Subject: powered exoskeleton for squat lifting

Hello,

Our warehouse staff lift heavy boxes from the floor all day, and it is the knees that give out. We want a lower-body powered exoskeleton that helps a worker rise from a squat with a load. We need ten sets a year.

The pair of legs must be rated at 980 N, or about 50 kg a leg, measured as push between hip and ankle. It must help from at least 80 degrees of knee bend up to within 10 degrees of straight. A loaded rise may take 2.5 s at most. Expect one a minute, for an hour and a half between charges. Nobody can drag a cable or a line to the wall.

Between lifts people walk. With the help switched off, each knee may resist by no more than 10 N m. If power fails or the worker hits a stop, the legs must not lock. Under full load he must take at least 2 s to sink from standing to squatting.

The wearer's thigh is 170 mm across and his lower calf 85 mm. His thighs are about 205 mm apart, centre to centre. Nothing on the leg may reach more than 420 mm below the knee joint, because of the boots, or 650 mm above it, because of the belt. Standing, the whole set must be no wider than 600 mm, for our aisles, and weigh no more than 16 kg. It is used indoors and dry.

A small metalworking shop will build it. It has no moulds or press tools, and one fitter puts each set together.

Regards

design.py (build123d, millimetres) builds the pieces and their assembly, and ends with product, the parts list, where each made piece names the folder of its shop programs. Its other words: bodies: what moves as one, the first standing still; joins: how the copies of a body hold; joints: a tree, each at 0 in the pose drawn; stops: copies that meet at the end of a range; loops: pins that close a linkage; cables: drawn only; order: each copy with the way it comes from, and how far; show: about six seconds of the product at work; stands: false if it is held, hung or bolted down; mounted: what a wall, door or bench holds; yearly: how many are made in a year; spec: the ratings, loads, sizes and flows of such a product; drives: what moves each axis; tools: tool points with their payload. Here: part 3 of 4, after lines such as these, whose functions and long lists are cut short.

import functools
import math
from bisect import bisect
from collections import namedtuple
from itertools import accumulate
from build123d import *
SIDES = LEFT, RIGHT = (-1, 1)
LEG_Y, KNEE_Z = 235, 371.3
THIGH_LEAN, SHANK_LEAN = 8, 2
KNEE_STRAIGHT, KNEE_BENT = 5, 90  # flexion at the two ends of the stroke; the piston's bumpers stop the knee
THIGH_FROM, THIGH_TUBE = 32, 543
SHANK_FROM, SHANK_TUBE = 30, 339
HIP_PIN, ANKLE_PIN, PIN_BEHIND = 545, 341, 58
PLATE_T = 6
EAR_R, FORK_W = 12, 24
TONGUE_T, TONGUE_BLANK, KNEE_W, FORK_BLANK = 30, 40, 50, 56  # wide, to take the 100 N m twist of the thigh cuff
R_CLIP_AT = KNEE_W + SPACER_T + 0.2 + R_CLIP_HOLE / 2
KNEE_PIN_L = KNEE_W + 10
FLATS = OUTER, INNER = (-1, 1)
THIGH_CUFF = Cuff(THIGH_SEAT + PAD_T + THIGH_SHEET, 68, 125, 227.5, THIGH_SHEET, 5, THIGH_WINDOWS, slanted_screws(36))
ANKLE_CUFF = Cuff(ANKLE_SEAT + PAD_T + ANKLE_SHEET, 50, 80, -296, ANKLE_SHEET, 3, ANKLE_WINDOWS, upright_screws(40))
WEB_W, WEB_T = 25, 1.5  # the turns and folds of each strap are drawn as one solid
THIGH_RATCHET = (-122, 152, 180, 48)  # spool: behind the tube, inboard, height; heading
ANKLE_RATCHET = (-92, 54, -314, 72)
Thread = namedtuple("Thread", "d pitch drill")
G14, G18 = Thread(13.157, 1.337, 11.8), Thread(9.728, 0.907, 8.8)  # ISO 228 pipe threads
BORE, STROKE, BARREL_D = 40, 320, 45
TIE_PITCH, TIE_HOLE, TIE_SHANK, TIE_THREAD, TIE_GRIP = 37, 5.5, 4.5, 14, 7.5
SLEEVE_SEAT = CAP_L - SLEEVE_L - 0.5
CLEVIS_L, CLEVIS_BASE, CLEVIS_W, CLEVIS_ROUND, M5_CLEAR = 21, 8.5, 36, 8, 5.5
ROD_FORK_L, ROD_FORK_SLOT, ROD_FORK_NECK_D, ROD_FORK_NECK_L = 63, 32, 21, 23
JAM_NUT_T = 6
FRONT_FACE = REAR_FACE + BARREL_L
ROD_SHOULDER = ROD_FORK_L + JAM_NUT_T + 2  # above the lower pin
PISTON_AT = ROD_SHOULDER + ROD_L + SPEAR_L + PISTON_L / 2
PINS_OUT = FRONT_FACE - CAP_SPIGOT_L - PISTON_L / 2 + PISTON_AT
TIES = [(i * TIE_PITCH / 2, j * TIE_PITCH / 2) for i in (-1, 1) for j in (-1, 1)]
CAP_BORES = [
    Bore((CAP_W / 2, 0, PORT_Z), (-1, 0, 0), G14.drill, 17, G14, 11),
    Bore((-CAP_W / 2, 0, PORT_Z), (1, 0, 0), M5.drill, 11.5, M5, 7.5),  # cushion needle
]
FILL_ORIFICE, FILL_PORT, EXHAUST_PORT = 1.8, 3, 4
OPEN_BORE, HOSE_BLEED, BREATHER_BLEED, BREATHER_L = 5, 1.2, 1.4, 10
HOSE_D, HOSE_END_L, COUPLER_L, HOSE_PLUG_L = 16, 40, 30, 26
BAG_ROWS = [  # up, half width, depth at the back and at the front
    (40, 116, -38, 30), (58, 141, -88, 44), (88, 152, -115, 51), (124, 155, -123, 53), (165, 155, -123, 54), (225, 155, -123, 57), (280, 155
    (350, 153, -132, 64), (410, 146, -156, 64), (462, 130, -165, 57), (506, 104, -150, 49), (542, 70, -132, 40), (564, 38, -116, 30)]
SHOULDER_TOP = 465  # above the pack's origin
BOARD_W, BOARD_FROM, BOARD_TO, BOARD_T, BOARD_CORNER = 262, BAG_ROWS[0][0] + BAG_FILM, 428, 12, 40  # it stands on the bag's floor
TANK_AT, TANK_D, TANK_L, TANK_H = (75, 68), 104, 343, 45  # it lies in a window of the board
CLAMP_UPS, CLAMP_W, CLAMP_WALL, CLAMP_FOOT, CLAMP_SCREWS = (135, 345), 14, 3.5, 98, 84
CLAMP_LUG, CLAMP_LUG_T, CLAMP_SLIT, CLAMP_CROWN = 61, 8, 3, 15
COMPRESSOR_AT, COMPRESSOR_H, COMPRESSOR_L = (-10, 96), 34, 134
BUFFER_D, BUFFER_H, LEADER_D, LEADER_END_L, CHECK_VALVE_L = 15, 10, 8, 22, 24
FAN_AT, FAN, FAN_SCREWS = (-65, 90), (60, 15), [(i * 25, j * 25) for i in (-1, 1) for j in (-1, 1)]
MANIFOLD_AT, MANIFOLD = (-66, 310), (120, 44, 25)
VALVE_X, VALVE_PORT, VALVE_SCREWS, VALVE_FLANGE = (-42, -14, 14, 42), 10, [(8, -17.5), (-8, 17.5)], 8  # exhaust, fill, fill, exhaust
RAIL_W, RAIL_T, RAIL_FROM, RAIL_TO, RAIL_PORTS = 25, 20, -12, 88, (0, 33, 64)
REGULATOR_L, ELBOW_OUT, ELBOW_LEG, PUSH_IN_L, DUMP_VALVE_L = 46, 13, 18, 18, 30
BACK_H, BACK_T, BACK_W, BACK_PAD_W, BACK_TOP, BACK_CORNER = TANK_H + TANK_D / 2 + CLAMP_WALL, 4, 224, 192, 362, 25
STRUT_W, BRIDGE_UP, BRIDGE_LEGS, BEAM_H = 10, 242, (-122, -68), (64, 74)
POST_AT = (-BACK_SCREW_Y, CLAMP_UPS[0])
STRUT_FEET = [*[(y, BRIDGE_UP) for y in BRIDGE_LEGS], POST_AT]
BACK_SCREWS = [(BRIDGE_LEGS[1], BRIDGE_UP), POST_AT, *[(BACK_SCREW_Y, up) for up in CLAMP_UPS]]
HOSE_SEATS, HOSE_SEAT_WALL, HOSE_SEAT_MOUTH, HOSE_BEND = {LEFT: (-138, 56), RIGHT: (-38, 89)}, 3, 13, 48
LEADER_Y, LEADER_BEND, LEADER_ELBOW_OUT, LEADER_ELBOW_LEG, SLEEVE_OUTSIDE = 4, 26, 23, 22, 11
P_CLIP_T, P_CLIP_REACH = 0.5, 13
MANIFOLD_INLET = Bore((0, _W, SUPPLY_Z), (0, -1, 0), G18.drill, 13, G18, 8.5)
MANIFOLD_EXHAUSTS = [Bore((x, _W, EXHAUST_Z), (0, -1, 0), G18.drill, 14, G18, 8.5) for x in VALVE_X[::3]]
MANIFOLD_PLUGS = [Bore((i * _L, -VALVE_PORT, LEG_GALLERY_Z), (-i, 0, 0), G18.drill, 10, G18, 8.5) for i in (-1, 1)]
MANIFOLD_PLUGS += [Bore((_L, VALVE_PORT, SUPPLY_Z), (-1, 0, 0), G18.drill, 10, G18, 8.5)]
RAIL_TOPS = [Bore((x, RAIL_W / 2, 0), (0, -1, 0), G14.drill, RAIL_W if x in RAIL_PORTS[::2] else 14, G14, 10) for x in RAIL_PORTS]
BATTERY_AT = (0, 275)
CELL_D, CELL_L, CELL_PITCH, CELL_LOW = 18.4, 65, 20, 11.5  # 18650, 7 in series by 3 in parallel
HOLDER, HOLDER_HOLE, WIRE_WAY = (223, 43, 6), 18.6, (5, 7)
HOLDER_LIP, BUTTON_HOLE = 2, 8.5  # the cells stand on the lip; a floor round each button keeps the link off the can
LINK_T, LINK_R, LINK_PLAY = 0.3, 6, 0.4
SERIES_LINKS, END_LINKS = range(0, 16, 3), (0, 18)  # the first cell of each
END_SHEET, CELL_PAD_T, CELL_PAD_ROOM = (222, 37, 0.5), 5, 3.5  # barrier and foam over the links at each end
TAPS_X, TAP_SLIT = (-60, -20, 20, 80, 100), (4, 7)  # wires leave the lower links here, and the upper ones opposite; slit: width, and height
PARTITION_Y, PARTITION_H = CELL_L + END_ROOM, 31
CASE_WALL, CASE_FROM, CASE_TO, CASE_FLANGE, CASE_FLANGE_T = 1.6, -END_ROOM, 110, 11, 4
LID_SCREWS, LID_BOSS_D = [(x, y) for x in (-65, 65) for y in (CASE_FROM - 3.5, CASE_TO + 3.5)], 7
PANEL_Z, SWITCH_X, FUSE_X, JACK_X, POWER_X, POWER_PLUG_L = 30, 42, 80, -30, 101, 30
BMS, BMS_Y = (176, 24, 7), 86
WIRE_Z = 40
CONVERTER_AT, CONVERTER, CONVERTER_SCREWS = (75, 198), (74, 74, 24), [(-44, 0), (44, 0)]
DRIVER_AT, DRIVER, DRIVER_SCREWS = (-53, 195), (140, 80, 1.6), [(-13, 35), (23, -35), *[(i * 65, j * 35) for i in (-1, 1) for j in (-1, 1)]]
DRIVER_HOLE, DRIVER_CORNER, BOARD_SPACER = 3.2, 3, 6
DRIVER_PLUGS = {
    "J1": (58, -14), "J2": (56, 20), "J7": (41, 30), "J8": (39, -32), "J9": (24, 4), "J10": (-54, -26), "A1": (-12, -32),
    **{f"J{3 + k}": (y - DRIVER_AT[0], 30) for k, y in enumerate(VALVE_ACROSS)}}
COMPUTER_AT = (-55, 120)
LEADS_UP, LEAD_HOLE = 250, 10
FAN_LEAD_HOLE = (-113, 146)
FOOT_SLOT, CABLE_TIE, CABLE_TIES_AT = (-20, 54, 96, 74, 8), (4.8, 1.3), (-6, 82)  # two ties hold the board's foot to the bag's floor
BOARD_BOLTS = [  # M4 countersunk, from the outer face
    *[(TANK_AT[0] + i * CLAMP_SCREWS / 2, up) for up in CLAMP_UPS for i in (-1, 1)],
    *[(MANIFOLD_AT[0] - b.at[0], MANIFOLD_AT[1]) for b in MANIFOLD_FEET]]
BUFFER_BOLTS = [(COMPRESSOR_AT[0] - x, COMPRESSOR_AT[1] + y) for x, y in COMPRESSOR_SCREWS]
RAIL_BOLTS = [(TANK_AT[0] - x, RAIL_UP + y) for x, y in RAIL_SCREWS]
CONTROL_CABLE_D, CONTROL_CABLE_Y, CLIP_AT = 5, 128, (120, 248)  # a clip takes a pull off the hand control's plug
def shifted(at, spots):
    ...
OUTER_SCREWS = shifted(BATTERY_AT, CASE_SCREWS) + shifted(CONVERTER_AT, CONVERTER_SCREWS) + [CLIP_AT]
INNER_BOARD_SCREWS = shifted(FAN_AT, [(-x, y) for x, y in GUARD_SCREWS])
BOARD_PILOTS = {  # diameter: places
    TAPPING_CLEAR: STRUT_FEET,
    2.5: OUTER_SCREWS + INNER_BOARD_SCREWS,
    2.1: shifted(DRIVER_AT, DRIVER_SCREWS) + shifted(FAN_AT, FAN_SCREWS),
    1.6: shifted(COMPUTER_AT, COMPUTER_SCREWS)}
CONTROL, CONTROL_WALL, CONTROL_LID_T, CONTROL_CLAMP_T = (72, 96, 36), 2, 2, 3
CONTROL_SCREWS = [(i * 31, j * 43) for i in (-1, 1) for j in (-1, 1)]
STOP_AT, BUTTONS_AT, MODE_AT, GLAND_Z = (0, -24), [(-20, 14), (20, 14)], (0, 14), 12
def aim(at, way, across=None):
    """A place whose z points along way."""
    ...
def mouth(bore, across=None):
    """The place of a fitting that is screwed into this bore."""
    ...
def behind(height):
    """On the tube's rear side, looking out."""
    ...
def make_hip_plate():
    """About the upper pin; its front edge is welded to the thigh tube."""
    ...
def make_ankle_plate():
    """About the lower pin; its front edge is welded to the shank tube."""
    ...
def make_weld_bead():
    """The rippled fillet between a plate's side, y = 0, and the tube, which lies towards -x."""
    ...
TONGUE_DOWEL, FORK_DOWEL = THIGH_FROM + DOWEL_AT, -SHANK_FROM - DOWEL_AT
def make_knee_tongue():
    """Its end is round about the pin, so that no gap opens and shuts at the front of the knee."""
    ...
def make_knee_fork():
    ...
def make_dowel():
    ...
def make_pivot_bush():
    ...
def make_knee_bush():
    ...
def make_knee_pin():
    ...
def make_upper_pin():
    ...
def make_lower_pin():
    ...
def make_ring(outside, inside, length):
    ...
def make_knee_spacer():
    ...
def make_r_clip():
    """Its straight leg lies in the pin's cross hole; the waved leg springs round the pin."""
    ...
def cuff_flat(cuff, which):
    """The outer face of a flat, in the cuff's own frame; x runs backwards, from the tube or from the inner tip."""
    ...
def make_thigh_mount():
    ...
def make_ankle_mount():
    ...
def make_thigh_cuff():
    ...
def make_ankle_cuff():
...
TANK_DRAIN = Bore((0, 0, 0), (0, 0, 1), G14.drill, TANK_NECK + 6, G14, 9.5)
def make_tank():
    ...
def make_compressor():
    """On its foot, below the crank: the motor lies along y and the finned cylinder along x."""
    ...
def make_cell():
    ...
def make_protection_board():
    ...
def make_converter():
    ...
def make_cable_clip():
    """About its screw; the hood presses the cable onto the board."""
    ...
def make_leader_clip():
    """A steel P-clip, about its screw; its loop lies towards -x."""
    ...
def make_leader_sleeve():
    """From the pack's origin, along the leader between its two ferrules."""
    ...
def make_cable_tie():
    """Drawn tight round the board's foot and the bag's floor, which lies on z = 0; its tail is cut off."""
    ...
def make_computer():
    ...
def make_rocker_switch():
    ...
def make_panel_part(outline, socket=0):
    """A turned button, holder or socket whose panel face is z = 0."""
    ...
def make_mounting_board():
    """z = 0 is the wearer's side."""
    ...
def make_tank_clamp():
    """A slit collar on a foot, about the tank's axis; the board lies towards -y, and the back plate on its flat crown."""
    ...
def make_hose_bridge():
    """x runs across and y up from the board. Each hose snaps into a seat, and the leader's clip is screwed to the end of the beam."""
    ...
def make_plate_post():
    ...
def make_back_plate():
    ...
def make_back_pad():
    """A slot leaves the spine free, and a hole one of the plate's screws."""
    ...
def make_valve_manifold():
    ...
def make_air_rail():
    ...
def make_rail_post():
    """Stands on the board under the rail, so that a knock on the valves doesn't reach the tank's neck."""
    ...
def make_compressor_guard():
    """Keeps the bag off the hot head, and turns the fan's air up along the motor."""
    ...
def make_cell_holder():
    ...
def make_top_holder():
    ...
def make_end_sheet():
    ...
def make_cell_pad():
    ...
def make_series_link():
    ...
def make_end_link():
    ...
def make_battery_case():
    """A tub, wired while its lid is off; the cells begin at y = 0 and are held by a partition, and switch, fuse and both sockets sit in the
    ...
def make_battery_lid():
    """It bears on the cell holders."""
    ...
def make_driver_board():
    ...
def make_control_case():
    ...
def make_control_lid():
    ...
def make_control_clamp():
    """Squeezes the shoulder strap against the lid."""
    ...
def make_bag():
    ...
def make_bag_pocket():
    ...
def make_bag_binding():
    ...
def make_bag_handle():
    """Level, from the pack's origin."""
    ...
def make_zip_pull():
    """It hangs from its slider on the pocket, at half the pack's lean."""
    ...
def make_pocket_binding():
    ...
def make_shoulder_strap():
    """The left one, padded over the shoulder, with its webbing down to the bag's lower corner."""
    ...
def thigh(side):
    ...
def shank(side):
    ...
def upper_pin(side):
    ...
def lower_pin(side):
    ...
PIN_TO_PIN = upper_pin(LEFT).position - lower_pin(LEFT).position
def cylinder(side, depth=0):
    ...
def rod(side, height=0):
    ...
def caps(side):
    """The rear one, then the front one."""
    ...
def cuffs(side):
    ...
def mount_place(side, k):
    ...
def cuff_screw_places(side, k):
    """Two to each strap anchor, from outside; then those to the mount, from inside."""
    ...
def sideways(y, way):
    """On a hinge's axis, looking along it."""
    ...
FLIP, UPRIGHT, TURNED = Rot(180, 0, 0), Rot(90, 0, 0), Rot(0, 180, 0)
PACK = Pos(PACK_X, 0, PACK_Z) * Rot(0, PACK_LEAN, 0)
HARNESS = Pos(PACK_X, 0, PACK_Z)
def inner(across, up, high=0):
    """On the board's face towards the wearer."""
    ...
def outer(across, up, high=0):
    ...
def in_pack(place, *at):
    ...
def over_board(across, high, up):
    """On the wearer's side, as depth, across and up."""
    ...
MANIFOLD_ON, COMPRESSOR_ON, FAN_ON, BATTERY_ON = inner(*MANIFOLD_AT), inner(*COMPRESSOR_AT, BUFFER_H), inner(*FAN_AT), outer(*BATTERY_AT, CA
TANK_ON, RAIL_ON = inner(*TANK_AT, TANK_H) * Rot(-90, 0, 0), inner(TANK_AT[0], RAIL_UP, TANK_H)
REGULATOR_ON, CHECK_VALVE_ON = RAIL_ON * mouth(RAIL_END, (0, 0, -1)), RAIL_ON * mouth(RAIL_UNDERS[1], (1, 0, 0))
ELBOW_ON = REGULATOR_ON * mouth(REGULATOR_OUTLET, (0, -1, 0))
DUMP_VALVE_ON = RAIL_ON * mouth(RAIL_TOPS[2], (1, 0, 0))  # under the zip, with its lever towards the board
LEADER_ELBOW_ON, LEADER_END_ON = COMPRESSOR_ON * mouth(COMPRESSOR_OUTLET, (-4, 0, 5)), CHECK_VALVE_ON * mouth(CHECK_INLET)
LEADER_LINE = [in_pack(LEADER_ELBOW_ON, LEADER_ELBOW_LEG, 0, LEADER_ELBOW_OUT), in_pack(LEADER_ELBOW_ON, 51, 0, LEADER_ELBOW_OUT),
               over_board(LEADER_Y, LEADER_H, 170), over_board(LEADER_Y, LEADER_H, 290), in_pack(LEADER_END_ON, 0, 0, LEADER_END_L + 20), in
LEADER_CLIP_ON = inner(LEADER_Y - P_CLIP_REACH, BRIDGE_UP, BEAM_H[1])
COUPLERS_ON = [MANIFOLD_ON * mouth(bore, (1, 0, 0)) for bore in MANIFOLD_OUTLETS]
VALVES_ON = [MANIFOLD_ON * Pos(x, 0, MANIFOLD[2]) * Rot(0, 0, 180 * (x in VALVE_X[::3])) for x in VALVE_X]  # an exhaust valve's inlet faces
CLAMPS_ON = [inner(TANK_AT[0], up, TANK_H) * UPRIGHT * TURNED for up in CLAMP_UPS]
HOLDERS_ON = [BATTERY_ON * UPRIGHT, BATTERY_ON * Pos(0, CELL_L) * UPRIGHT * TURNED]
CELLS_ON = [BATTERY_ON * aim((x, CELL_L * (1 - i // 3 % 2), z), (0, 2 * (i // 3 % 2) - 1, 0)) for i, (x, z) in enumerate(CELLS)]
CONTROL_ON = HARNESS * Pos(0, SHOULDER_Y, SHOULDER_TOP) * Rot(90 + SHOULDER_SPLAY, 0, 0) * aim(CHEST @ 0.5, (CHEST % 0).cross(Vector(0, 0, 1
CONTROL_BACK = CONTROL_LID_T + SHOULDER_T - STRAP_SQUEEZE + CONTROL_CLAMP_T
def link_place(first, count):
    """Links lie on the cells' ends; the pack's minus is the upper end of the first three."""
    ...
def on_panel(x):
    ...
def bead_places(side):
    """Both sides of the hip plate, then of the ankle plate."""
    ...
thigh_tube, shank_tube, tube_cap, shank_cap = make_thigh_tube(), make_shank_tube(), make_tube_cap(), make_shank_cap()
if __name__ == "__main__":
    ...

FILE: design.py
    hip_plate, ankle_plate, knee_tongue, knee_fork = make_hip_plate(), make_ankle_plate(), make_knee_tongue(), make_knee_fork()
    pivot_bush, knee_bush, knee_pin, knee_spacer, r_clip = make_pivot_bush(), make_knee_bush(), make_knee_pin(), make_knee_spacer(), make_r_clip()
    top_pin, bottom_pin, e_clip = make_upper_pin(), make_lower_pin(), make_e_clip()
    thigh_cuff, ankle_cuff, thigh_pad, ankle_pad = make_thigh_cuff(), make_ankle_cuff(), make_thigh_pad(), make_ankle_pad()

    anchor, ratchet, dowel, cuff_screw = make_strap_anchor(), make_ratchet(), make_dowel(), make_screw(4, 10, 7.6, 2.2, 2.5, "button")
    thigh_mount, ankle_mount, weld_bead = make_thigh_mount(), make_ankle_mount(), make_weld_bead()
    thigh_tape, ankle_tape = make_tape(THIGH_CUFF), make_tape(ANKLE_CUFF)
    thigh_strap, ankle_strap = make_thigh_strap(), make_ankle_strap()
    thigh_tail, ankle_tail = make_ratchet_tail(THIGH_CUFF, THIGH_RATCHET), make_ratchet_tail(ANKLE_CUFF, ANKLE_RATCHET)
    barrel, rear_cap, front_cap, piston, piston_rod = make_barrel(), make_rear_cap(), make_front_cap(), make_piston(), make_piston_rod()
    tie_rod, sleeve_nut, rear_clevis, rod_fork = make_tie_rod(), make_sleeve_nut(), make_rear_clevis(), make_rod_fork()
    needle, hose_end, breather = make_cushion_needle(), make_hose_end(), make_plug(G14, BREATHER_L, 2.5, 6, OPEN_BORE)
    jam_nut, clevis_screw, valve_seal = make_nut(12, 18, JAM_NUT_T), make_screw(5, 16, 9.5, 2.75, 3, "button"), make_o_ring(4, 1.5)
    coupler, hose_plug, buffer, tank_clamp = make_coupler(), make_hose_plug(), make_buffer(), make_tank_clamp()
    fill_valve, exhaust_valve = make_valve(FILL_PORT), make_valve(EXHAUST_PORT)
    cell, end_sheet, cell_pad = make_cell(), make_end_sheet(), make_cell_pad()
    series_link, end_link, rocker, shoulder_strap = make_series_link(), make_end_link(), make_rocker_switch(), make_shoulder_strap()
    push_button = make_panel_part([(2, -19), (2, -14), (6, -14), (6, 0), (8.5, 0), (8.5, 3), (5, 3), (5, 6)])
    board_bolt, buffer_bolt, rail_bolt = (make_screw(4, length, 8.96, 2.48, 2.5, "sunk") for length in (20, 16, 55))
    clamp_screw, clamp_nut = make_screw(4, 25, 7, 4, 3), make_nut(4, 7, 3.2, 1.8)
    valve_screw, control_screw = make_screw(3, 14, 5.5, 3, 2.5), make_screw(3, 16, 5.7, 1.65, 2, "button")
    clip_screw, case_screw, strut_screw = (make_screw(3.5, length, 6.6, 2.9, 3.4, "tapping") for length in (9.5, 13, 25))
    computer_screw = make_screw(2.2, 16, 4.2, 1.8, 2, "tapping")
    lid_screw, driver_screw, fan_screw = (make_screw(2.9, length, 5.5, 2.4, 2.8, "tapping") for length in (13, 16, 25))
    panel_nut, cable_tie = make_nut(12, 15, 3), make_cable_tie()
    clamp_insert, control_insert, spacer = make_insert(4, 5, 8), make_insert(3, 4, 5), make_ring(6, 3.2, BOARD_SPACER)
    silencer, gallery_plug = make_fitting(G18, 7, 12, 5, [(5, 5), (4, 20)], 0), make_plug(G18, 7, 2, 5)

    assembly = Compound(children=[
        *[thigh(s) * Pos(0, 0, THIGH_FROM) * thigh_tube for s in SIDES],  # Thigh tube
        *[shank(s) * Pos(0, 0, -SHANK_FROM - SHANK_TUBE) * shank_tube for s in SIDES],  # Shank tube
        *[thigh(s) * Pos(0, 0, THIGH_FROM + THIGH_TUBE) * tube_cap for s in SIDES],  # Tube cap
        *[shank(s) * Pos(0, 0, -SHANK_FROM - SHANK_TUBE) * FLIP * shank_cap for s in SIDES],  # Shank cap
        *[upper_pin(s) * UPRIGHT * hip_plate for s in SIDES],  # Hip plate
        *[lower_pin(s) * UPRIGHT * ankle_plate for s in SIDES],  # Ankle plate
        *[place * weld_bead for s in SIDES for place in bead_places(s)],  # Weld bead
        *[thigh(s) * knee_tongue for s in SIDES],  # Knee tongue
        *[shank(s) * knee_fork for s in SIDES],  # Knee fork
        *[place * FLIP * dowel for s in SIDES for place in (thigh(s) * behind(TONGUE_DOWEL).location, shank(s) * behind(FORK_DOWEL).location)],  # Dowel
        *[eye * sideways(k * PLATE_T / 2, k) * pivot_bush for s in SIDES for eye in (upper_pin(s), lower_pin(s)) for k in SIDES],  # Pivot bush
        *[thigh(s) * sideways(k * TONGUE_T / 2, k) * knee_bush for s in SIDES for k in SIDES],  # Knee bush
        *[shank(s) * Pos(0, -s * KNEE_W / 2, 0) * Rot(-90 * s, 0, 90 + 90 * s) * knee_pin for s in SIDES],  # Knee pin
        *[shank(s) * sideways(s * KNEE_W / 2, s) * knee_spacer for s in SIDES],  # Knee spacer
        *[shank(s) * Pos(0, s * (R_CLIP_AT - KNEE_W / 2), 0) * UPRIGHT * r_clip for s in SIDES],  # R-clip
        *[cylinder(s) * sideways(s * CLEVIS_W / 2, -s) * top_pin for s in SIDES],  # Upper pin
        *[rod(s) * sideways(s * FORK_W / 2, -s) * bottom_pin for s in SIDES],  # Lower pin
        *[place * sideways(-s * (wide / 2 + 0.22), -s) * Rot(0, 0, 180) * e_clip for s in SIDES for place, wide in ((cylinder(s), CLEVIS_W), (rod(s), FORK_W))],  # E-clip
        *[mount_place(s, 0) * thigh_mount for s in SIDES],  # Thigh mount
        *[mount_place(s, 1) * ankle_mount for s in SIDES],  # Ankle mount
        *[cuffs(s)[0][1] * thigh_cuff for s in SIDES],  # Thigh cuff
        *[cuffs(s)[1][1] * ankle_cuff for s in SIDES],  # Ankle cuff
        *[cuffs(s)[0][1] * thigh_tape for s in SIDES],  # Thigh tape
        *[cuffs(s)[1][1] * ankle_tape for s in SIDES],  # Ankle tape
        *[cuffs(s)[0][1] * thigh_pad for s in SIDES],  # Thigh pad
        *[cuffs(s)[1][1] * ankle_pad for s in SIDES],  # Ankle pad
        *[place * anchor_place(cuff, which, WEB_T, s).location * anchor for s in SIDES for cuff, place in cuffs(s) for which in FLATS],  # Strap anchor
        *[place * cuff_screw for s in SIDES for place in cuff_screw_places(s, 0)],  # Thigh cuff screw
        *[place * cuff_screw for s in SIDES for place in cuff_screw_places(s, 1)],  # Ankle cuff screw
        *[link * ratchet_place(spool, s) * ratchet for s in SIDES for link, spool in ((thigh(s), THIGH_RATCHET), (shank(s), ANKLE_RATCHET))],  # Ratchet
        thigh(LEFT) * thigh_strap,  # Left thigh strap-1
        thigh(RIGHT) * make_mirrored(thigh_strap),  # Right thigh strap-1
        thigh(LEFT) * thigh_tail,  # Left thigh tail-1
        thigh(RIGHT) * make_mirrored(thigh_tail),  # Right thigh tail-1
        shank(LEFT) * ankle_strap,  # Left ankle strap-1
        shank(RIGHT) * make_mirrored(ankle_strap),  # Right ankle strap-1
        shank(LEFT) * ankle_tail,  # Left ankle tail-1
        shank(RIGHT) * make_mirrored(ankle_tail),  # Right ankle tail-1
        *[cylinder(s, FRONT_FACE) * barrel for s in SIDES],  # Barrel
        *[caps(s)[0] * rear_cap for s in SIDES],  # Rear cap
        *[caps(s)[1] * front_cap for s in SIDES],  # Front cap
        *[cap * mouth(CAP_BORES[1]) * needle for s in SIDES for cap in caps(s)],  # Cushion needle
        *[caps(s)[1] * Pos(x, y, -SLEEVE_SEAT - TIE_GRIP) * tie_rod for s in SIDES for x, y in TIES],  # Tie rod
        *[cap * Pos(x, y, -SLEEVE_SEAT) * FLIP * sleeve_nut for s in SIDES for cap in caps(s) for x, y in TIES],  # Sleeve nut
        *[cylinder(s) * rear_clevis for s in SIDES],  # Rear clevis
        *[cylinder(s, CLEVIS_L - CLEVIS_BASE) * Pos(x, y) * clevis_screw for s in SIDES for x, y in TIES],  # Clevis screw
        *[caps(s)[1] * mouth(CAP_BORES[0]) * breather for s in SIDES],  # Breather
        *[caps(s)[0] * mouth(CAP_BORES[0]) * hose_end for s in SIDES],  # Hose end
        *[rod(s, ROD_SHOULDER) * piston_rod for s in SIDES],  # Piston rod
        *[rod(s, PISTON_AT) * piston for s in SIDES],  # Piston
        *[rod(s, ROD_FORK_L) * jam_nut for s in SIDES],  # Jam nut
        *[rod(s) * rod_fork for s in SIDES],  # Rod fork
        outer(0, 0, -BOARD_T) * make_mounting_board(),  # Mounting board-1
        *[outer(*spot) * board_bolt for spot in BOARD_BOLTS],  # Board bolt
        *[outer(*spot) * buffer_bolt for spot in BUFFER_BOLTS],  # Buffer bolt
        *[outer(*spot) * rail_bolt for spot in RAIL_BOLTS],  # Rail bolt
        *[place * tank_clamp for place in CLAMPS_ON],  # Tank clamp
        *[place * aim((-k * CLAMP_SCREWS / 2, -TANK_H, 0), (0, -1, 0)) * clamp_insert for place in CLAMPS_ON for k in SIDES],  # Clamp insert
        *[place * aim((CLAMP_LUG, CLAMP_LUG_T + CLAMP_SLIT / 2, 0), (0, 1, 0)) * clamp_screw for place in CLAMPS_ON],  # Clamp screw
        *[place * aim((CLAMP_LUG, -CLAMP_LUG_T - CLAMP_SLIT / 2, 0), (0, -1, 0), (0, 0, 1)) * clamp_nut for place in CLAMPS_ON],  # Clamp nut
        TANK_ON * make_tank(),  # Tank-1
        RAIL_ON * make_air_rail(),  # Air rail-1
        inner((RAIL_BOLTS[0][0] + RAIL_BOLTS[1][0]) / 2, RAIL_BOLTS[0][1]) * make_rail_post(),  # Rail post-1
        RAIL_ON * mouth(RAIL_TOPS[0]) * make_fitting(G14, 9, 17, 8, [(7, 8), (7, 28), (2, 28), (2, 33), (5, 33), (5, 36)]),  # Relief valve-1
        RAIL_ON * mouth(RAIL_TOPS[1]) * make_pressure_switch(),  # Pressure switch-1
        DUMP_VALVE_ON * make_dump_valve(),  # Dump valve-1
        TANK_ON * mouth(TANK_DRAIN) * make_plug(G14, 8, 3, 6),  # Drain plug-1
        CHECK_VALVE_ON * make_check_valve(),  # Check valve-1
        REGULATOR_ON * make_regulator(),  # Regulator-1
        ELBOW_ON * make_elbow(ELBOW_OUT, ELBOW_LEG),  # Elbow-1
        LEADER_ELBOW_ON * make_elbow(LEADER_ELBOW_OUT, LEADER_ELBOW_LEG),  # Leader elbow-1
        LEADER_END_ON * make_fitting(G18, 7, 12, 8, [(5, 8), (5, LEADER_END_L)], 4),  # Leader end-1
        PACK * make_leader_sleeve(),  # Leader sleeve-1
        LEADER_CLIP_ON * make_leader_clip(),  # Leader clip-1
        LEADER_CLIP_ON * Pos(0, 0, 2 * P_CLIP_T) * clip_screw,  # Clip screw-1
        inner(0, BRIDGE_UP) * UPRIGHT * TURNED * make_hose_bridge(),  # Hose bridge-1
        inner(*POST_AT) * make_plate_post(),  # Plate post-1
        *[outer(*spot) * strut_screw for spot in STRUT_FEET],  # Strut screw
        inner(0, 0, BACK_H) * make_back_plate(),  # Back plate-1
        inner(0, 0, BACK_H) * make_back_pad(),  # Back pad-1
        *[inner(*spot, BACK_H + BACK_T) * case_screw for spot in BACK_SCREWS],  # Plate screw
        COMPRESSOR_ON * make_compressor(),  # Compressor-1
        *[inner(*spot) * buffer for spot in BUFFER_BOLTS],  # Buffer
        FAN_ON * make_fan(),  # Fan-1
        *[FAN_ON * Pos(x, y, FAN[1]) * fan_screw for x, y in FAN_SCREWS],  # Fan screw
        FAN_ON * make_compressor_guard(),  # Compressor guard-1
        MANIFOLD_ON * make_valve_manifold(),  # Valve manifold-1
        *[place * fill_valve for place in VALVES_ON[1:3]],  # Fill valve
        *[place * exhaust_valve for place in VALVES_ON[::3]],  # Exhaust valve
        *[place * Pos(0, k * VALVE_PORT, 0.575) * valve_seal for place in VALVES_ON for k in SIDES],  # Valve seal
        *[place * Pos(x, y, VALVE_FLANGE) * valve_screw for place in VALVES_ON for x, y in VALVE_SCREWS],  # Valve screw
        *[place * coupler for place in COUPLERS_ON],  # Hose coupler
        *[place * Pos(0, 0, COUPLER_L) * hose_plug for place in COUPLERS_ON],  # Hose plug
        *[MANIFOLD_ON * mouth(bore, (1, 0, 0)) * silencer for bore in MANIFOLD_EXHAUSTS],  # Silencer
        DUMP_VALVE_ON * mouth(DUMP_OUTLET, (1, 0, 0)) * silencer,  # Silencer-3
        *[MANIFOLD_ON * mouth(bore) * gallery_plug for bore in MANIFOLD_PLUGS],  # Gallery plug
        MANIFOLD_ON * mouth(MANIFOLD_INLET, (1, 0, 0)) * make_fitting(G18, 7, 12, 8, [(5.5, 8), (5.5, PUSH_IN_L)], 4),  # Push-in fitting-1
        *[place * cell for place in CELLS_ON],  # Cell
        HOLDERS_ON[0] * make_cell_holder(),  # Cell holder-1
        HOLDERS_ON[1] * make_top_holder(),  # Top holder-1
        *[place * Pos(0, 0, HOLDER_LIP) * end_sheet for place in HOLDERS_ON],  # End sheet
        *[place * Pos(0, 0, HOLDER_LIP + END_SHEET[2]) * cell_pad for place in HOLDERS_ON],  # Cell pad
        *[link_place(first, 6) * series_link for first in SERIES_LINKS],  # Series link
        *[link_place(first, 3) * end_link for first in END_LINKS],  # End link
        BATTERY_ON * Pos(0, BMS_Y) * make_protection_board(),  # Protection board-1
        BATTERY_ON * make_battery_case(),  # Battery case-1
        BATTERY_ON * Pos(0, 0, HOLDER[1]) * make_battery_lid(),  # Battery lid-1
        *[BATTERY_ON * Pos(x, y, HOLDER[1] + CASE_WALL) * lid_screw for x, y in LID_SCREWS],  # Lid screw
        on_panel(POWER_X) * make_panel_part([(4, -16), (4, -10), (6, -10), (6, 0), (7.5, 0), (7.5, 2), (6, 2), (6, 10)]),  # Power socket-1
        on_panel(POWER_X) * make_power_plug(),  # Power plug-1
        on_panel(SWITCH_X) * rocker,  # Main switch-1
        on_panel(FUSE_X) * make_panel_part([(1.5, -28), (1.5, -23), (6, -23), (6, 0), (7.5, 0), (7.5, 3), (6, 3), (6, 10)]),  # Fuse holder-1
        on_panel(JACK_X) * make_panel_part([(3.25, -13), (3.25, -8), (4, -8), (4, 0), (5, 0), (5, 2)], 5.6),  # Charging socket-1
        on_panel(JACK_X) * Pos(0, 0, -CASE_WALL) * FLIP * make_nut(8, 13, 4),  # Socket nut-1
        outer(*CONVERTER_AT) * make_converter(),  # Converter-1
        outer(*CLIP_AT) * make_cable_clip(),  # Cable clip-1
        *[outer(*spot, CASE_FLANGE_T) * case_screw for spot in OUTER_SCREWS],  # Case screw
        *[inner(*spot, CASE_FLANGE_T) * case_screw for spot in INNER_BOARD_SCREWS],  # Case screw
        outer(*DRIVER_AT, BOARD_SPACER) * make_driver_board(),  # Driver board-1
        outer(*COMPUTER_AT, BOARD_SPACER) * make_computer(),  # Computer-1
        *[outer(*spot) * spacer for spot in shifted(DRIVER_AT, DRIVER_SCREWS) + BOARD_PILOTS[1.6]],  # Board spacer
        *[outer(*spot, BOARD_SPACER + DRIVER[2]) * driver_screw for spot in shifted(DRIVER_AT, DRIVER_SCREWS)],  # Driver screw
        *[outer(*spot, BOARD_SPACER + 1.6) * computer_screw for spot in BOARD_PILOTS[1.6]],  # Computer screw
        *[PACK * Pos(0, y, BAG_ROWS[0][0]) * cable_tie for y in CABLE_TIES_AT],  # Cable tie
        PACK * make_bag(),  # Bag-1
        PACK * make_bag_pocket(),  # Bag pocket-1
        PACK * make_bag_binding(),  # Bag binding-1
        PACK * make_pocket_binding(),  # Pocket binding-1
        HARNESS * make_bag_handle(),  # Bag handle-1
        PACK * make_zip_pull(),  # Zip pull-1
        HARNESS * shoulder_strap,  # Left shoulder strap-1
        HARNESS * make_mirrored(shoulder_strap),  # Right shoulder strap-1
        CONTROL_ON * make_control_case(),  # Control case-1
        CONTROL_ON * Pos(0, 0, -CONTROL_LID_T) * make_control_lid(),  # Control lid-1
        CONTROL_ON * Pos(0, 0, -CONTROL_BACK) * make_control_clamp(),  # Control clamp-1
        *[CONTROL_ON * Pos(x, y) * FLIP * control_insert for x, y in CONTROL_SCREWS],  # Control insert
        *[CONTROL_ON * Pos(x, y, -CONTROL_BACK) * FLIP * control_screw for x, y in CONTROL_SCREWS],  # Control screw
        CONTROL_ON * Pos(*STOP_AT, CONTROL[2]) * make_panel_part([(3, -26), (3, -20), (8, -20), (8, 0), (10, 0), (10, 4), (6, 4), (6, 10), (15, 10), (15, 15), (11, 19)]),  # Stop button-1
        CONTROL_ON * Pos(*BUTTONS_AT[0], CONTROL[2]) * push_button,  # Push button-1
        CONTROL_ON * Pos(*BUTTONS_AT[1], CONTROL[2]) * push_button,  # Lower button-1
        CONTROL_ON * Pos(*MODE_AT, CONTROL[2]) * Rot(0, 0, 90) * rocker,  # Mode switch-1
        CONTROL_ON * Pos(*STOP_AT, CONTROL[2] - CONTROL_WALL) * FLIP * make_nut(16, 22, 4),  # Stop nut-1
        *[CONTROL_ON * Pos(x, y, CONTROL[2] - CONTROL_WALL) * FLIP * panel_nut for x, y in BUTTONS_AT],  # Panel nut
        *[on_panel(x) * Pos(0, 0, -CASE_WALL) * FLIP * panel_nut for x in (FUSE_X, POWER_X)],  # Panel nut
        CONTROL_ON * aim((0, CONTROL[1] / 2, GLAND_Z), (0, 1, 0)) * make_fitting(Thread(12, 1.5, 10.5), 8, 15, 5.5, [(8.4, 5.5), (8.4, 16), (6, 22)], 5.5),  # Cable gland-1
        CONTROL_ON * aim((0, CONTROL[1] / 2 - CONTROL_WALL, GLAND_Z), (0, -1, 0), (1, 0, 0)) * make_nut(12, 18, JAM_NUT_T),  # Gland nut-1
    ])


# ================================================================ hoses and wires
def lead(d, finish, frame, *corners, bend=None):
    """A tube or wire in the pack, through corners that are rounded to a little over three diameters."""
    points, bend = [(frame * Pos(*c)).position for c in corners], bend or 3.2 * d
    ways = [(b - a).normalized() for a, b in zip(points, points[1:])]
    through = [(points[0], ways[0])]
    for corner, before, after in zip(points[1:], ways, ways[1:]):
        back = bend * math.tan(math.radians(before.get_angle(after)) / 2)
        through += [(corner - before * back, before), (corner + after * back, after)]
    through.append((points[-1], ways[-1]))
    through = [t for k, t in enumerate(through) if k == 0 or (t[0] - through[k - 1][0]).length > 0.5]
    return {"d": d, "finish": finish, "through": [["worn", tuple(p), tuple(w)] for p, w in through]}


def hose(side, coupler, low, high, inside, outside):
    """From the manifold down to a turn, up through its seat in the bridge, out through the zip and down to the cylinder's port."""
    start, end = in_pack(coupler, 0, 0, COUPLER_L + HOSE_PLUG_L), caps(side)[0] * mouth(CAP_BORES[0]) * Pos(0, 0, HOSE_END_L)
    first = lead(HOSE_D, "#b5352c rubber", PACK, start, (*start[:2], low), *[over_board(*HOSE_SEATS[side], up) for up in (low, high)], *inside, bend=HOSE_BEND)
    points = [Vector(*first["through"][-1][1]), *[Vector(x, y, KNEE_Z + z) for x, y, z in outside], end.position]
    for k in range(1, len(points) - 1):
        way = (points[k] - points[k - 1]).normalized() + (points[k + 1] - points[k]).normalized()
        first["through"].append(["worn" if k < len(points) - 3 else f"{NAMED[side]} cylinder", tuple(points[k]), tuple(way.normalized())])
    first["through"].append([f"{NAMED[side]} cylinder", tuple(end.position), tuple(-Plane(end).z_dir)])
    return first


def plug(name):
    """Across and up the board."""
    return shifted(DRIVER_AT, [DRIVER_PLUGS[name]])[0]


NAMED = {LEFT: "left", RIGHT: "right"}
FACE = BOARD_T / 2
PLUG_DEPTH = FACE + BOARD_SPACER + DRIVER[2]
COIL_DEPTH, COIL_UP = -FACE - MANIFOLD[2] - 26, MANIFOLD_AT[1] - 13.5
CONVERTER_TOP = FACE + CONVERTER[2]
RED, BLACK, GREY = "red plastic", "black plastic", "grey plastic"
CELL_TOP, CELL_FOOT, PANEL_Y = CELL_L + LINK_T, -LINK_T, CASE_TO + CASE_WALL
CONVERTER_IN, CONVERTER_OUT = shifted(CONVERTER_AT, [(25, 30)])[0], CONVERTER_AT[0] - 31


def tap_from_foot(x, to=None):
    """From a link under the cells, up a slit in the pad and along a valley, to the protection board."""
    y, end = (CASE_FROM - HOLDER_LIP) / 2, BMS_Y - 8
    return lead(1, GREY, BATTERY_ON, (x - 1, CELL_FOOT, 12), (x - 1, y, 12), (x - 1, y, WIRE_Z), (x - 1, end, WIRE_Z), *([(to, end, 18)] if to else []), (to or x - 1, end, BMS[2]))


def tap_from_top(x):
    y = (PARTITION_Y + CELL_L + HOLDER_LIP) / 2
    return lead(1, GREY, BATTERY_ON, (x + 1, CELL_TOP, 12), (x + 1, y, 12), (x + 1, y, WIRE_Z), (x + 1, BMS_Y - 8, WIRE_Z), (x + 1, BMS_Y - 8, BMS[2]))


def pole_lead(colour, x, link, wall, *rest):
    """Soldered flat on an end link, and led up a slit in the pad, beside the wall."""
    off = math.copysign(1.25, wall - link)
    return lead(2.4, colour, BATTERY_ON, (x, link + off, 9), (x, wall - off, 24), (x, wall - off, WIRE_Z), *[(x, y, z) for y, z in rest])


def battery_lead(colour, k):
    """From the power plug, down the side of the case, to the converter; k is 0 or 1."""
    depth, (across, up), top = FACE + CASE_WALL + PANEL_Z, CONVERTER_IN, BATTERY_AT[1] + PANEL_Y + POWER_PLUG_L
    pin, side, bend, down = POWER_X + 2.5 - 5 * k, POWER_X + 18 + 3 * k, top + 9 + 3 * k, up - 6 * k
    return lead(2.4, colour, PACK, (depth, pin, top), (depth, pin, bend), (depth, side, bend), (depth, side, down), (depth, across, down), (CONVERTER_TOP, across, down))


def valve_lead(k):
    y, up = plug(f"J{3 + k}")
    return lead(3, BLACK, PACK, (COIL_DEPTH, y, COIL_UP), (COIL_DEPTH, y, LEADS_UP), (PLUG_DEPTH + 22, y, LEADS_UP), (PLUG_DEPTH + 22, y, up), (PLUG_DEPTH, y, up))

def fan_lead(colour, aside):
    (across, up), (pin, row), start = FAN_LEAD_HOLE, plug("J10"), FAN_AT[0] - 18 + aside
    under, over = aside - FACE - 10, PLUG_DEPTH + 18 + aside
    return lead(1.2, colour, PACK, (under, start, FAN_AT[1] + FAN[0] / 2), (under, start, up + aside), (under, across + aside, up + aside), (over, across + aside, up + aside),
                (over, pin + aside, row), (PLUG_DEPTH, pin + aside, row))


def control_lead(x, y, depth, via, drop=0.0):
    """A core of the hand control's cable, from the gland to a terminal."""
    return lead(1.2, GREY, CONTROL_ON, (via, CONTROL[1] / 2 - 8, GLAND_Z - drop), (via, 31, GLAND_Z - drop), (x, y + 9, 7 - drop), (x, y, 7 - drop), (x, y, CONTROL[2] - depth))


def control_bridge(colour, x, y, *start):
    """From another switch on to a button."""
    return lead(1.2, colour, CONTROL_ON, *start, (x, y - 1.2, start[-1][2]), (x, y - 1.2, CONTROL[2] - 19))


# Supply rails:
#   25.2 V (21 to 29.4), 9 A peak: 7S3P cells > 10 A fuse > main switch > power plug > converter > power plug > protection board > cells, on 1.5 mm2 wire.
#     The charging socket lies between the fuse and the protection board. A wire from the converter's input to J9 tells the computer
#     when the cells are under 23 V; it then sounds the buzzer BZ1 (Q6), well before the protection board cuts out at 21 V.
#   24 V, 8 A: converter > J1 (JST VH) of the driver board. Compressor, 6 A, starts unloaded: relay K1 > J2 (JST NV), 2 x 1 mm2.
#   24 V behind the fuse F1, 1 A: the fan (J10) and the stop button (J8).
#   24 V behind the stop button, 0.85 A: the lower button and, through the pressure switch on J7, the coil of K1 (Q5).
#   24 V behind the lower button, 0.8 A: the two fill valves (Q2 and Q3 > J4 and J5) and the two exhaust valves (Q1 and Q4 > J3 and J6).
#     Without current the fill valves are shut and the exhaust valves open. So the lower button, the stop button, a blown fuse or a flat battery
#     vents both legs, whatever the computer does, in 0.7 s squatting and 3 s standing; the stop also drops the compressor.
#     With the mode switch at walk all four coils stay off, and the knees swing freely.
#     The leads at J7, J9 and J10 are soldered in, so that no valve can be plugged in outside the lower button's supply.
#   5 V, 2 A: U1 on the driver board > header A1 > the computer. The 40-way ribbon runs straight, pin 1 to pin 1, and also carries the six gate signals,
#     the three controls, and the states of stop, tank and battery. The buzzer pips when the tank is full again.
#   Raise button, lower button and mode switch: J8 > hand control, in the same 6-core cable as the stop button.
# Air: compressor > sleeved leader > check valve > rail (tank, relief valve, pressure switch, dump valve) > filter and regulator > manifold > one hose to each cap end.
#   A rise at 4.5 bar takes 5.3 litres of free air from vented legs, and 3.4 after a supported squat. From 9 bar down to 4.5 the tank gives 10.8:
#   two or three rises at full force. The compressor makes one up in 20 to 32 s.
CABLES = [
    hose(LEFT, COUPLERS_ON[0], 166, 345, [(-111, -45, 422), (-62, -84, 529), (-63, -144, 465)],
         [(346, -195, 951), (388, -200, 829), (435, -208, 682), (457, -222, 555), (441, -232, 467), (389, -238, 427), (330, -238, 449), (264, -LEG_Y, 505)]),
    hose(RIGHT, COUPLERS_ON[1], 183, 368, [(-124, -12, 422), (-104, 40, 522), (-50, 118, 500)],
         [(372, 182, 990), (408, 198, 905), (464, 210, 822), (494, 222, 690), (464, 232, 578), (385, LEG_Y, 520), (288, LEG_Y, 498)]),
    lead(LEADER_D, "stainless steel", PACK, *LEADER_LINE, bend=LEADER_BEND),
    lead(6, "blue plastic", PACK, in_pack(ELBOW_ON, ELBOW_LEG, 0, ELBOW_OUT), (-FACE - TANK_H, -72, 386), (-14, -66, 366), in_pack(MANIFOLD_ON * mouth(MANIFOLD_INLET), 0, 0, PUSH_IN_L)),
    pole_lead(BLACK, -TAPS_X[3], CELL_TOP, PARTITION_Y, (BMS_Y, WIRE_Z), (BMS_Y, BMS[2])), *[tap_from_top(-x) for x in TAPS_X[:3]],
    *[tap_from_foot(x) for x in TAPS_X[:3]], tap_from_foot(TAPS_X[4], BMS[0] / 2 - 2),
    pole_lead(RED, TAPS_X[3], CELL_FOOT, CASE_FROM, (PARTITION_Y + 0.5, WIRE_Z), (PANEL_Y - 32, PANEL_Z), (PANEL_Y - 28, PANEL_Z)),
    lead(2.4, RED, BATTERY_ON, (FUSE_X - 1.5, 86, PANEL_Z), (SWITCH_X - 3.5, 86, PANEL_Z), (SWITCH_X - 3.5, PANEL_Y - 17.1, PANEL_Z)),
    lead(2.4, RED, BATTERY_ON, (SWITCH_X + 3.5, PANEL_Y - 16, PANEL_Z - 2.4), (SWITCH_X + 3.5, PANEL_Y - 16, 13), (POWER_X - 2.5, 87, 13), (POWER_X - 2.5, 87, PANEL_Z), (POWER_X - 2.5, PANEL_Y - 16, PANEL_Z)),
    lead(2.4, BLACK, BATTERY_ON, (72, BMS_Y - 3, BMS[2]), (72, BMS_Y - 3, 17), (POWER_X + 2.5, BMS_Y - 3, PANEL_Z), (POWER_X + 2.5, PANEL_Y - 16, PANEL_Z)),
    battery_lead(BLACK, 0), battery_lead(RED, 1),
    lead(1.2, RED, PACK, (CONVERTER_TOP, CONVERTER_IN[0] - 2, CONVERTER_IN[1] - 6), (47, CONVERTER_IN[0] - 2, CONVERTER_IN[1] - 6), (47, *plug("J9")), (PLUG_DEPTH, *plug("J9"))),
    lead(1.8, BLACK, BATTERY_ON, (JACK_X - 2, PANEL_Y - 13, PANEL_Z), (JACK_X - 2, BMS_Y + 6, PANEL_Z), (JACK_X - 2, BMS_Y + 6, BMS[2])),
    lead(1.8, RED, BATTERY_ON, (JACK_X + 2, PANEL_Y - 13, PANEL_Z), (JACK_X + 2, 93, PANEL_Z), (JACK_X + 2, 88, 18), (SWITCH_X - 3.5, 88, 18), (SWITCH_X - 3.5, PANEL_Y - 17.1, PANEL_Z - 2)),
    *[lead(2.4, colour, PACK, (CONVERTER_TOP, CONVERTER_OUT, plug("J1")[1] + k), (42, CONVERTER_OUT, plug("J1")[1] + k), (42, plug("J1")[0], plug("J1")[1] + k), (PLUG_DEPTH, plug("J1")[0], plug("J1")[1] + k)) for k, colour in ((2, RED), (-2, BLACK))],
    lead(4.5, BLACK, PACK, in_pack(COMPRESSOR_ON, COMPRESSOR_AT[0] - plug("J2")[0], COMPRESSOR_L - 6, COMPRESSOR_H), (-FACE - BUFFER_H - COMPRESSOR_H, plug("J2")[0], LEADS_UP), (42, plug("J2")[0], LEADS_UP), (42, *plug("J2")), (PLUG_DEPTH, *plug("J2"))),
    *[valve_lead(k) for k in range(4)],
    fan_lead(RED, -1.25), fan_lead(BLACK, 1.25),
    lead(3, GREY, PACK, in_pack(RAIL_ON * mouth(RAIL_TOPS[1]), 0, 0, 39), (-FACE - TANK_H, TANK_AT[0] - RAIL_PORTS[1], 490), (-14, 30, 490), (-14, 8, 430), (-14, 8, 290), (-24, plug("J7")[0], 272), (-24, plug("J7")[0], LEADS_UP),
         (PLUG_DEPTH + 22, plug("J7")[0], LEADS_UP), (PLUG_DEPTH + 22, *plug("J7")), (PLUG_DEPTH, *plug("J7"))),
    lead(1, GREY, PACK, (PLUG_DEPTH, *plug("A1")), (34, *plug("A1")), (34, COMPUTER_AT[0] - 10, COMPUTER_AT[1] + 24.5), (FACE + BOARD_SPACER + 10, COMPUTER_AT[0] - 10, COMPUTER_AT[1] + 24.5)),
    lead(CONTROL_CABLE_D, BLACK, PACK, (PLUG_DEPTH, *plug("J8")), (40, *plug("J8")), (40, 20, 146), (FACE + CONTROL_CABLE_D / 2, CONTROL_CABLE_Y, 146),
         (FACE + CONTROL_CABLE_D / 2, CONTROL_CABLE_Y, 430), (-70, 106, 448), (-125, 84, 448), (-200, 84, 448),
         in_pack(HARNESS, -70, 84, SHOULDER_TOP + 20), in_pack(CONTROL_ON, 0, 110, GLAND_Z + 6), in_pack(CONTROL_ON, 0, 85, GLAND_Z), in_pack(CONTROL_ON, 0, CONTROL[1] / 2 + 22, GLAND_Z)),
    *[control_lead(STOP_AT[0] + 2 * s, STOP_AT[1], 26, 0.7 * s, 2) for s in SIDES], *[control_lead(x, y + 1.2, 19, x / 10) for x, y in BUTTONS_AT],
    *[control_lead(0, MODE_AT[1] + 3.5 * s, 17.1, 0, -0.7 - 0.7 * s) for s in SIDES],
    control_bridge(BLACK, *BUTTONS_AT[0], (0, MODE_AT[1] - 3.5, CONTROL[2] - 17.1), (0, MODE_AT[1] - 3.5, 11)),
    control_bridge(RED, *BUTTONS_AT[1], (STOP_AT[0] + 3, STOP_AT[1], 12), (BUTTONS_AT[1][0], STOP_AT[1], 12)),
]


# ================================================================ product
def copies(piece, count, first=1):
    return [f"{piece}-{k}" for k in range(first, first + count)]


def of(side, piece, each=1):
    """That leg's copies of a piece."""
    return copies(piece, each, 1 + each * (side == RIGHT))


def toward(place, *way):
    return tuple((place * Pos(*way)).position - place.position)


def put(names, place, way, travel):
    return {"put": [names] if isinstance(names, str) else names, "from": toward(place, *way), "travel": travel}


def thread(size, male, start, end):
    return {"male": male, "d": size.d, "pitch": size.pitch, "from": start, "to": end}


def tapped(bores):
    return [thread(b.thread, False, b.at, tuple(Vector(b.at) + Vector(b.way) * b.thread_depth)) for b in bores if b.thread]


def made(name, material, finish, **more):
    return name, {"folder": name.lower().replace(" ", "_"), "material": material, "finish": finish, **more}


def unit(name, sold_as, finish, grams, material=None, tail=None, **more):
    more.update({"material": material} if material else {})
    if tail:
        more["threads"] = [thread(tail[0], True, (0, 0, 0), (0, 0, -tail[1])), *more.get("threads", [])]
    return name, {"bought": sold_as, "finish": finish, "grams": grams, **more}


def standard(name, size, **more):
    return name, {"bought": size, **more}


def strap_names(side, where):
    return f"{NAMED[side].title()} {where} strap-1", f"{NAMED[side].title()} {where} tail-1"


def cuff_hardware(side, k):
    """k is 0 at the thigh and 1 at the ankle."""
    return of(side, "Strap anchor", 4)[2 * k:2 * k + 2], of(side, ("Thigh cuff screw", "Ankle cuff screw")[k], len(cuff_screw_places(side, k)))


def each(side, **counts):
    return [name for piece, n in counts.items() for name in of(side, piece.replace("_", " "), n)]


def cylinder_parts(side):
    """Of the bought unit: its fixed part, and its moving part."""
    return each(side, Barrel=1, Rear_cap=1, Front_cap=1, Cushion_needle=2, Tie_rod=4, Sleeve_nut=8), each(side, Piston_rod=1, Piston=1)


def leg_bodies(s):
    def cuff(k, where):
        return [*of(s, f"{where.title()} mount"), *of(s, f"{where.title()} cuff"), *of(s, f"{where.title()} pad"), *of(s, f"{where.title()} tape"), of(s, "Ratchet", 2)[k],
                *strap_names(s, where), *sum(cuff_hardware(s, k), [])]

    bushes, clips, (fixed, moving) = of(s, "Pivot bush", 4), of(s, "E-clip", 2), cylinder_parts(s)
    return {
        f"{NAMED[s]} shank": [*each(s, Shank_tube=1, Shank_cap=1, Ankle_plate=1, Knee_fork=1, Knee_pin=1, Knee_spacer=1), *of(s, "R-clip"), of(s, "Dowel", 2)[1], *bushes[2:],
                              *of(s, "Weld bead", 4)[2:], *cuff(1, "ankle")],
        f"{NAMED[s]} cylinder": [*fixed, *each(s, Rear_clevis=1, Clevis_screw=4, Breather=1, Hose_end=1, Upper_pin=1), clips[0]],
        f"{NAMED[s]} rod": [*moving, *each(s, Jam_nut=1, Rod_fork=1, Lower_pin=1), clips[1]]}


def leg_joins(s):
    def one(piece):
        return of(s, piece)[0]

    bushes, clips = of(s, "Pivot bush", 4), of(s, "E-clip", 2)
    joins = [[piece, one("Thigh tube"), "weld"] for piece in (one("Hip plate"), one("Knee tongue"), one("Thigh mount"), one("Tube cap"))]  # TIG
    joins += [[piece, one("Shank tube"), "weld"] for piece in (one("Ankle plate"), one("Knee fork"), one("Ankle mount"), one("Shank cap"))]
    joins += [[bead, one(("Thigh tube", "Shank tube")[k // 2]), "weld"] for k, bead in enumerate(of(s, "Weld bead", 4))]
    joins += [[dowel, one(plug), "press"] for dowel, plug in zip(of(s, "Dowel", 2), ("Knee tongue", "Knee fork"))]
    joins += [[bush, one(("Hip plate", "Ankle plate")[k // 2]), "press"] for k, bush in enumerate(bushes)]
    joins += [[bush, one("Knee tongue"), "press"] for bush in of(s, "Knee bush", 2)]
    joins += [[one("R-clip"), one("Knee pin"), "clamp"], [clips[0], one("Upper pin"), "snap"], [clips[1], one("Lower pin"), "snap"], [strap_names(s, "ankle")[0], one("Shank tube"), "tie"]]
    for k, where in enumerate(("thigh", "ankle")):
        joins += [[one(f"{where.title()} {layer}"), one(f"{where.title()} cuff"), "glue"] for layer in ("pad", "tape")]
        joins += [[webbing, of(s, "Ratchet", 2)[k], "tie"] for webbing in strap_names(s, where)]  # the strap is wound on the spool, the tail sewn round the pin
    return joins


def pin_distance(flexion):
    ankle = (Rot(0, -flexion, 0) * Pos(PIN_BEHIND, 0, -ANKLE_PIN)).position
    return (Vector(PIN_BEHIND, 0, HIP_PIN) - ankle).length


FLEXION = THIGH_LEAN + SHANK_LEAN
ROD_IN = PINS_OUT - PIN_TO_PIN.length


def leg_joints(s):
    n = NAMED[s]
    return [
        {"name": f"{n} knee", "type": "hinge", "on": "worn", "moves": f"{n} shank", "at": tuple(thigh(s).position), "axis": (0, -1, 0), "range": [KNEE_STRAIGHT - FLEXION, KNEE_BENT - FLEXION]},
        {"name": f"{n} upper pin", "type": "hinge", "on": "worn", "moves": f"{n} cylinder", "at": tuple(upper_pin(s).position), "axis": (0, -1, 0)},
        {"name": f"{n} piston", "type": "slide", "on": f"{n} cylinder", "moves": f"{n} rod", "at": tuple(cylinder(s, FRONT_FACE).position), "axis": toward(cylinder(s), 0, 0, 1), "range": [-ROD_IN, STROKE - ROD_IN]}]


def link_steps(s, k):
    """Welds first; both eyes are then reamed in one jig. Bushes, cuff, pad, tape and strap follow."""
    where, link, (cuff, place) = ("thigh", "ankle")[k], (thigh(s), shank(s))[k], cuffs(s)[k]
    tube, knee, plate, cap = (("Thigh tube", "Knee tongue", "Hip plate", "Tube cap"), ("Shank tube", "Knee fork", "Ankle plate", "Shank cap"))[k]
    up, (anchors, screws) = 1 - 2 * k, cuff_hardware(s, k)
    flats = [place * cuff_flat(cuff, which).location for which in FLATS]
    bushes = of(s, "Pivot bush", 4)[2 * k:2 * k + 2] + ([] if k else of(s, "Knee bush", 2))
    steps = [{"put": of(s, tube)}, put(of(s, knee), link, (0, 0, -up), 25), put(of(s, "Dowel", 2)[k], link, (1, 0, 0), 10), put(of(s, cap), link, (0, 0, up), 10),
             put(of(s, plate), link, (1, 0, 0), 20), put(of(s, f"{where.title()} mount"), flats[0], (0, 0, -1), 20)]
    steps += [put(bead, link, (1, way, 0), 10) for bead, way in zip(of(s, "Weld bead", 4)[2 * k:], (1, -1))]
    steps += [put(bushes[j::2], link, (0, SIDES[j], 0), 14) for j in (0, 1)]
    steps += [put(of(s, f"{where.title()} cuff"), flats[0], (0, 0, -1), 20), put(of(s, f"{where.title()} pad"), link, (-1, 0, 0), 180), put(of(s, f"{where.title()} tape"), link, (1, 0, 0), 60)]
    steps += [put(screws[4:], flats[0], (0, 0, -1), 20), put(of(s, "Ratchet", 2)[k], link, (-1, 0, 0), 30)]
    steps += [{"put": [name], "in_place": "threaded"} for name in strap_names(s, where)]
    for j in (0, 1):
        steps += [put(anchors[j], flats[j], (0, 0, 1), 3), put(screws[2 * j:2 * j + 2], flats[j], (0, 0, 1), 12)]
    return steps


def cylinder_steps(s):
    axis, top, down = cylinder(s), (0, 0, 1), (0, 0, -1)
    return [{"put": sum(cylinder_parts(s), [])}, put(of(s, "Hose end") + of(s, "Breather"), axis, (1, 0, 0), 12), put(of(s, "Rear clevis"), axis, top, 6),
            put(of(s, "Clevis screw", 4), axis, top, 20), put(of(s, "Jam nut"), axis, down, 30), put(of(s, "Rod fork"), axis, down, 24)]


def leg_steps(s):
    n, clips, out, inward = NAMED[s], of(s, "E-clip", 2), (0, s, 0), (0, -s, 0)
    return [
        {"group": f"{n} thigh", "steps": link_steps(s, 0)}, {"group": f"{n} shank", "steps": link_steps(s, 1)}, {"group": f"{n} cylinder", "steps": cylinder_steps(s)},
        {"group": f"{n} leg", "steps": [
            {"put": [f"@{n} thigh"]}, put(f"@{n} shank", shank(s), (0, 0, -1), 30), put(of(s, "Knee pin"), shank(s), inward, KNEE_PIN_L + 4), put(of(s, "Knee spacer"), shank(s), out, 12),
            put(of(s, "R-clip"), shank(s), (0, 0, 1), 68), put(f"@{n} cylinder", cylinder(s), (1, 0, 0), 60), put(of(s, "Upper pin") + of(s, "Lower pin"), cylinder(s), out, 44),
            put(clips, cylinder(s), (1, 0, 0), 18)]}]


ON_INNER, ON_OUTER, PACK_UP, PACK_DOWN = (-1, 0, 0), (1, 0, 0), (0, 0, 1), (0, 0, -1)
BAG_PARTS = ["Bag-1", "Bag pocket-1", "Bag binding-1", "Pocket binding-1", "Bag handle-1", "Zip pull-1", "Left shoulder strap-1", "Right shoulder strap-1"]
LINKS = [(f"Series link-{k + 1}", first, 6) for k, first in enumerate(SERIES_LINKS)] + [(f"End link-{k + 1}", first, 3) for k, first in enumerate(END_LINKS)]
UPPER_LINKS = ["Series link-2", "Series link-4", "Series link-6", "End link-1"]
PACK_STEPS = [
    {"group": "cells", "steps": [
        {"put": ["Cell holder-1"]}, put(copies("Cell", 21), PACK, PACK_UP, 12), put("Top holder-1", PACK, PACK_UP, 12),
        put(UPPER_LINKS, PACK, PACK_UP, 5), put([name for name, *_ in LINKS if name not in UPPER_LINKS], PACK, PACK_DOWN, 5),
        *[put(f"{layer}-{k}", place, (0, 0, 1), 8) for layer in ("End sheet", "Cell pad") for k, place in enumerate(HOLDERS_ON, 1)]]},
    {"group": "battery", "steps": [
        {"put": ["Battery case-1"]}, put("Protection board-1", PACK, ON_OUTER, 50), put(["Main switch-1", "Fuse holder-1", "Charging socket-1", "Power socket-1"], PACK, PACK_UP, 32),
        {"put": ["Socket nut-1", *copies("Panel nut", 2, 3)], "path": [toward(PACK, 0, 0, -28), toward(PACK, 30, 0, 0)]}, put("@cells", PACK, ON_OUTER, 50),
        put("Battery lid-1", PACK, ON_OUTER, 10), put(copies("Lid screw", 4), PACK, ON_OUTER, 16)]},
    {"group": "manifold", "steps": [
        {"put": ["Valve manifold-1"]}, put("Gallery plug-1", PACK, (0, 1, 0), 10), put(copies("Gallery plug", 2, 2), PACK, (0, -1, 0), 10),
        *[put([f"Hose coupler-{k}", f"Hose plug-{k}"], PACK, PACK_DOWN, 12) for k in (1, 2)],
        put([*copies("Silencer", 2), "Push-in fitting-1"], PACK, PACK_UP, 10), put(copies("Valve seal", 8), PACK, ON_INNER, 5),
        put(copies("Fill valve", 2) + copies("Exhaust valve", 2), PACK, ON_INNER, 10), put(copies("Valve screw", 8), PACK, ON_INNER, 50)]},
    *[{"group": f"tank clamp {k}", "steps": [{"put": [f"Tank clamp-{k}"]}, put(copies("Clamp insert", 2, 2 * k - 1), PACK, ON_OUTER, 10),
                                             put(f"Clamp screw-{k}", PACK, ON_INNER, 28), put(f"Clamp nut-{k}", PACK, ON_OUTER, 10)]} for k in (1, 2)],
    {"group": "rail", "steps": [
        {"put": ["Air rail-1"]}, put("Dump valve-1", PACK, PACK_UP, 12), put("Silencer-3", PACK, PACK_UP, 10),
        put("Regulator-1", PACK, (0, -1, 0), 12), put("Elbow-1", PACK, (0, -1, 0), 10), put("Check valve-1", PACK, PACK_DOWN, 12), put("Leader end-1", PACK, PACK_DOWN, 10),
        put(["Relief valve-1", "Pressure switch-1"], PACK, PACK_UP, 12), put("Tank-1", PACK, PACK_DOWN, 12), put("Drain plug-1", PACK, PACK_DOWN, 12),
        put("@tank clamp 2", PACK, PACK_DOWN, 330), put("@tank clamp 1", PACK, PACK_DOWN, 120)]},
    {"group": "compressor", "steps": [{"put": ["Compressor-1"]}, put(copies("Buffer", 4), PACK, ON_OUTER, 10), put("Leader elbow-1", PACK, PACK_UP, 10)]},
    {"group": "back", "steps": [{"put": ["Back plate-1"]}, put("Back pad-1", PACK, ON_INNER, 30)]},
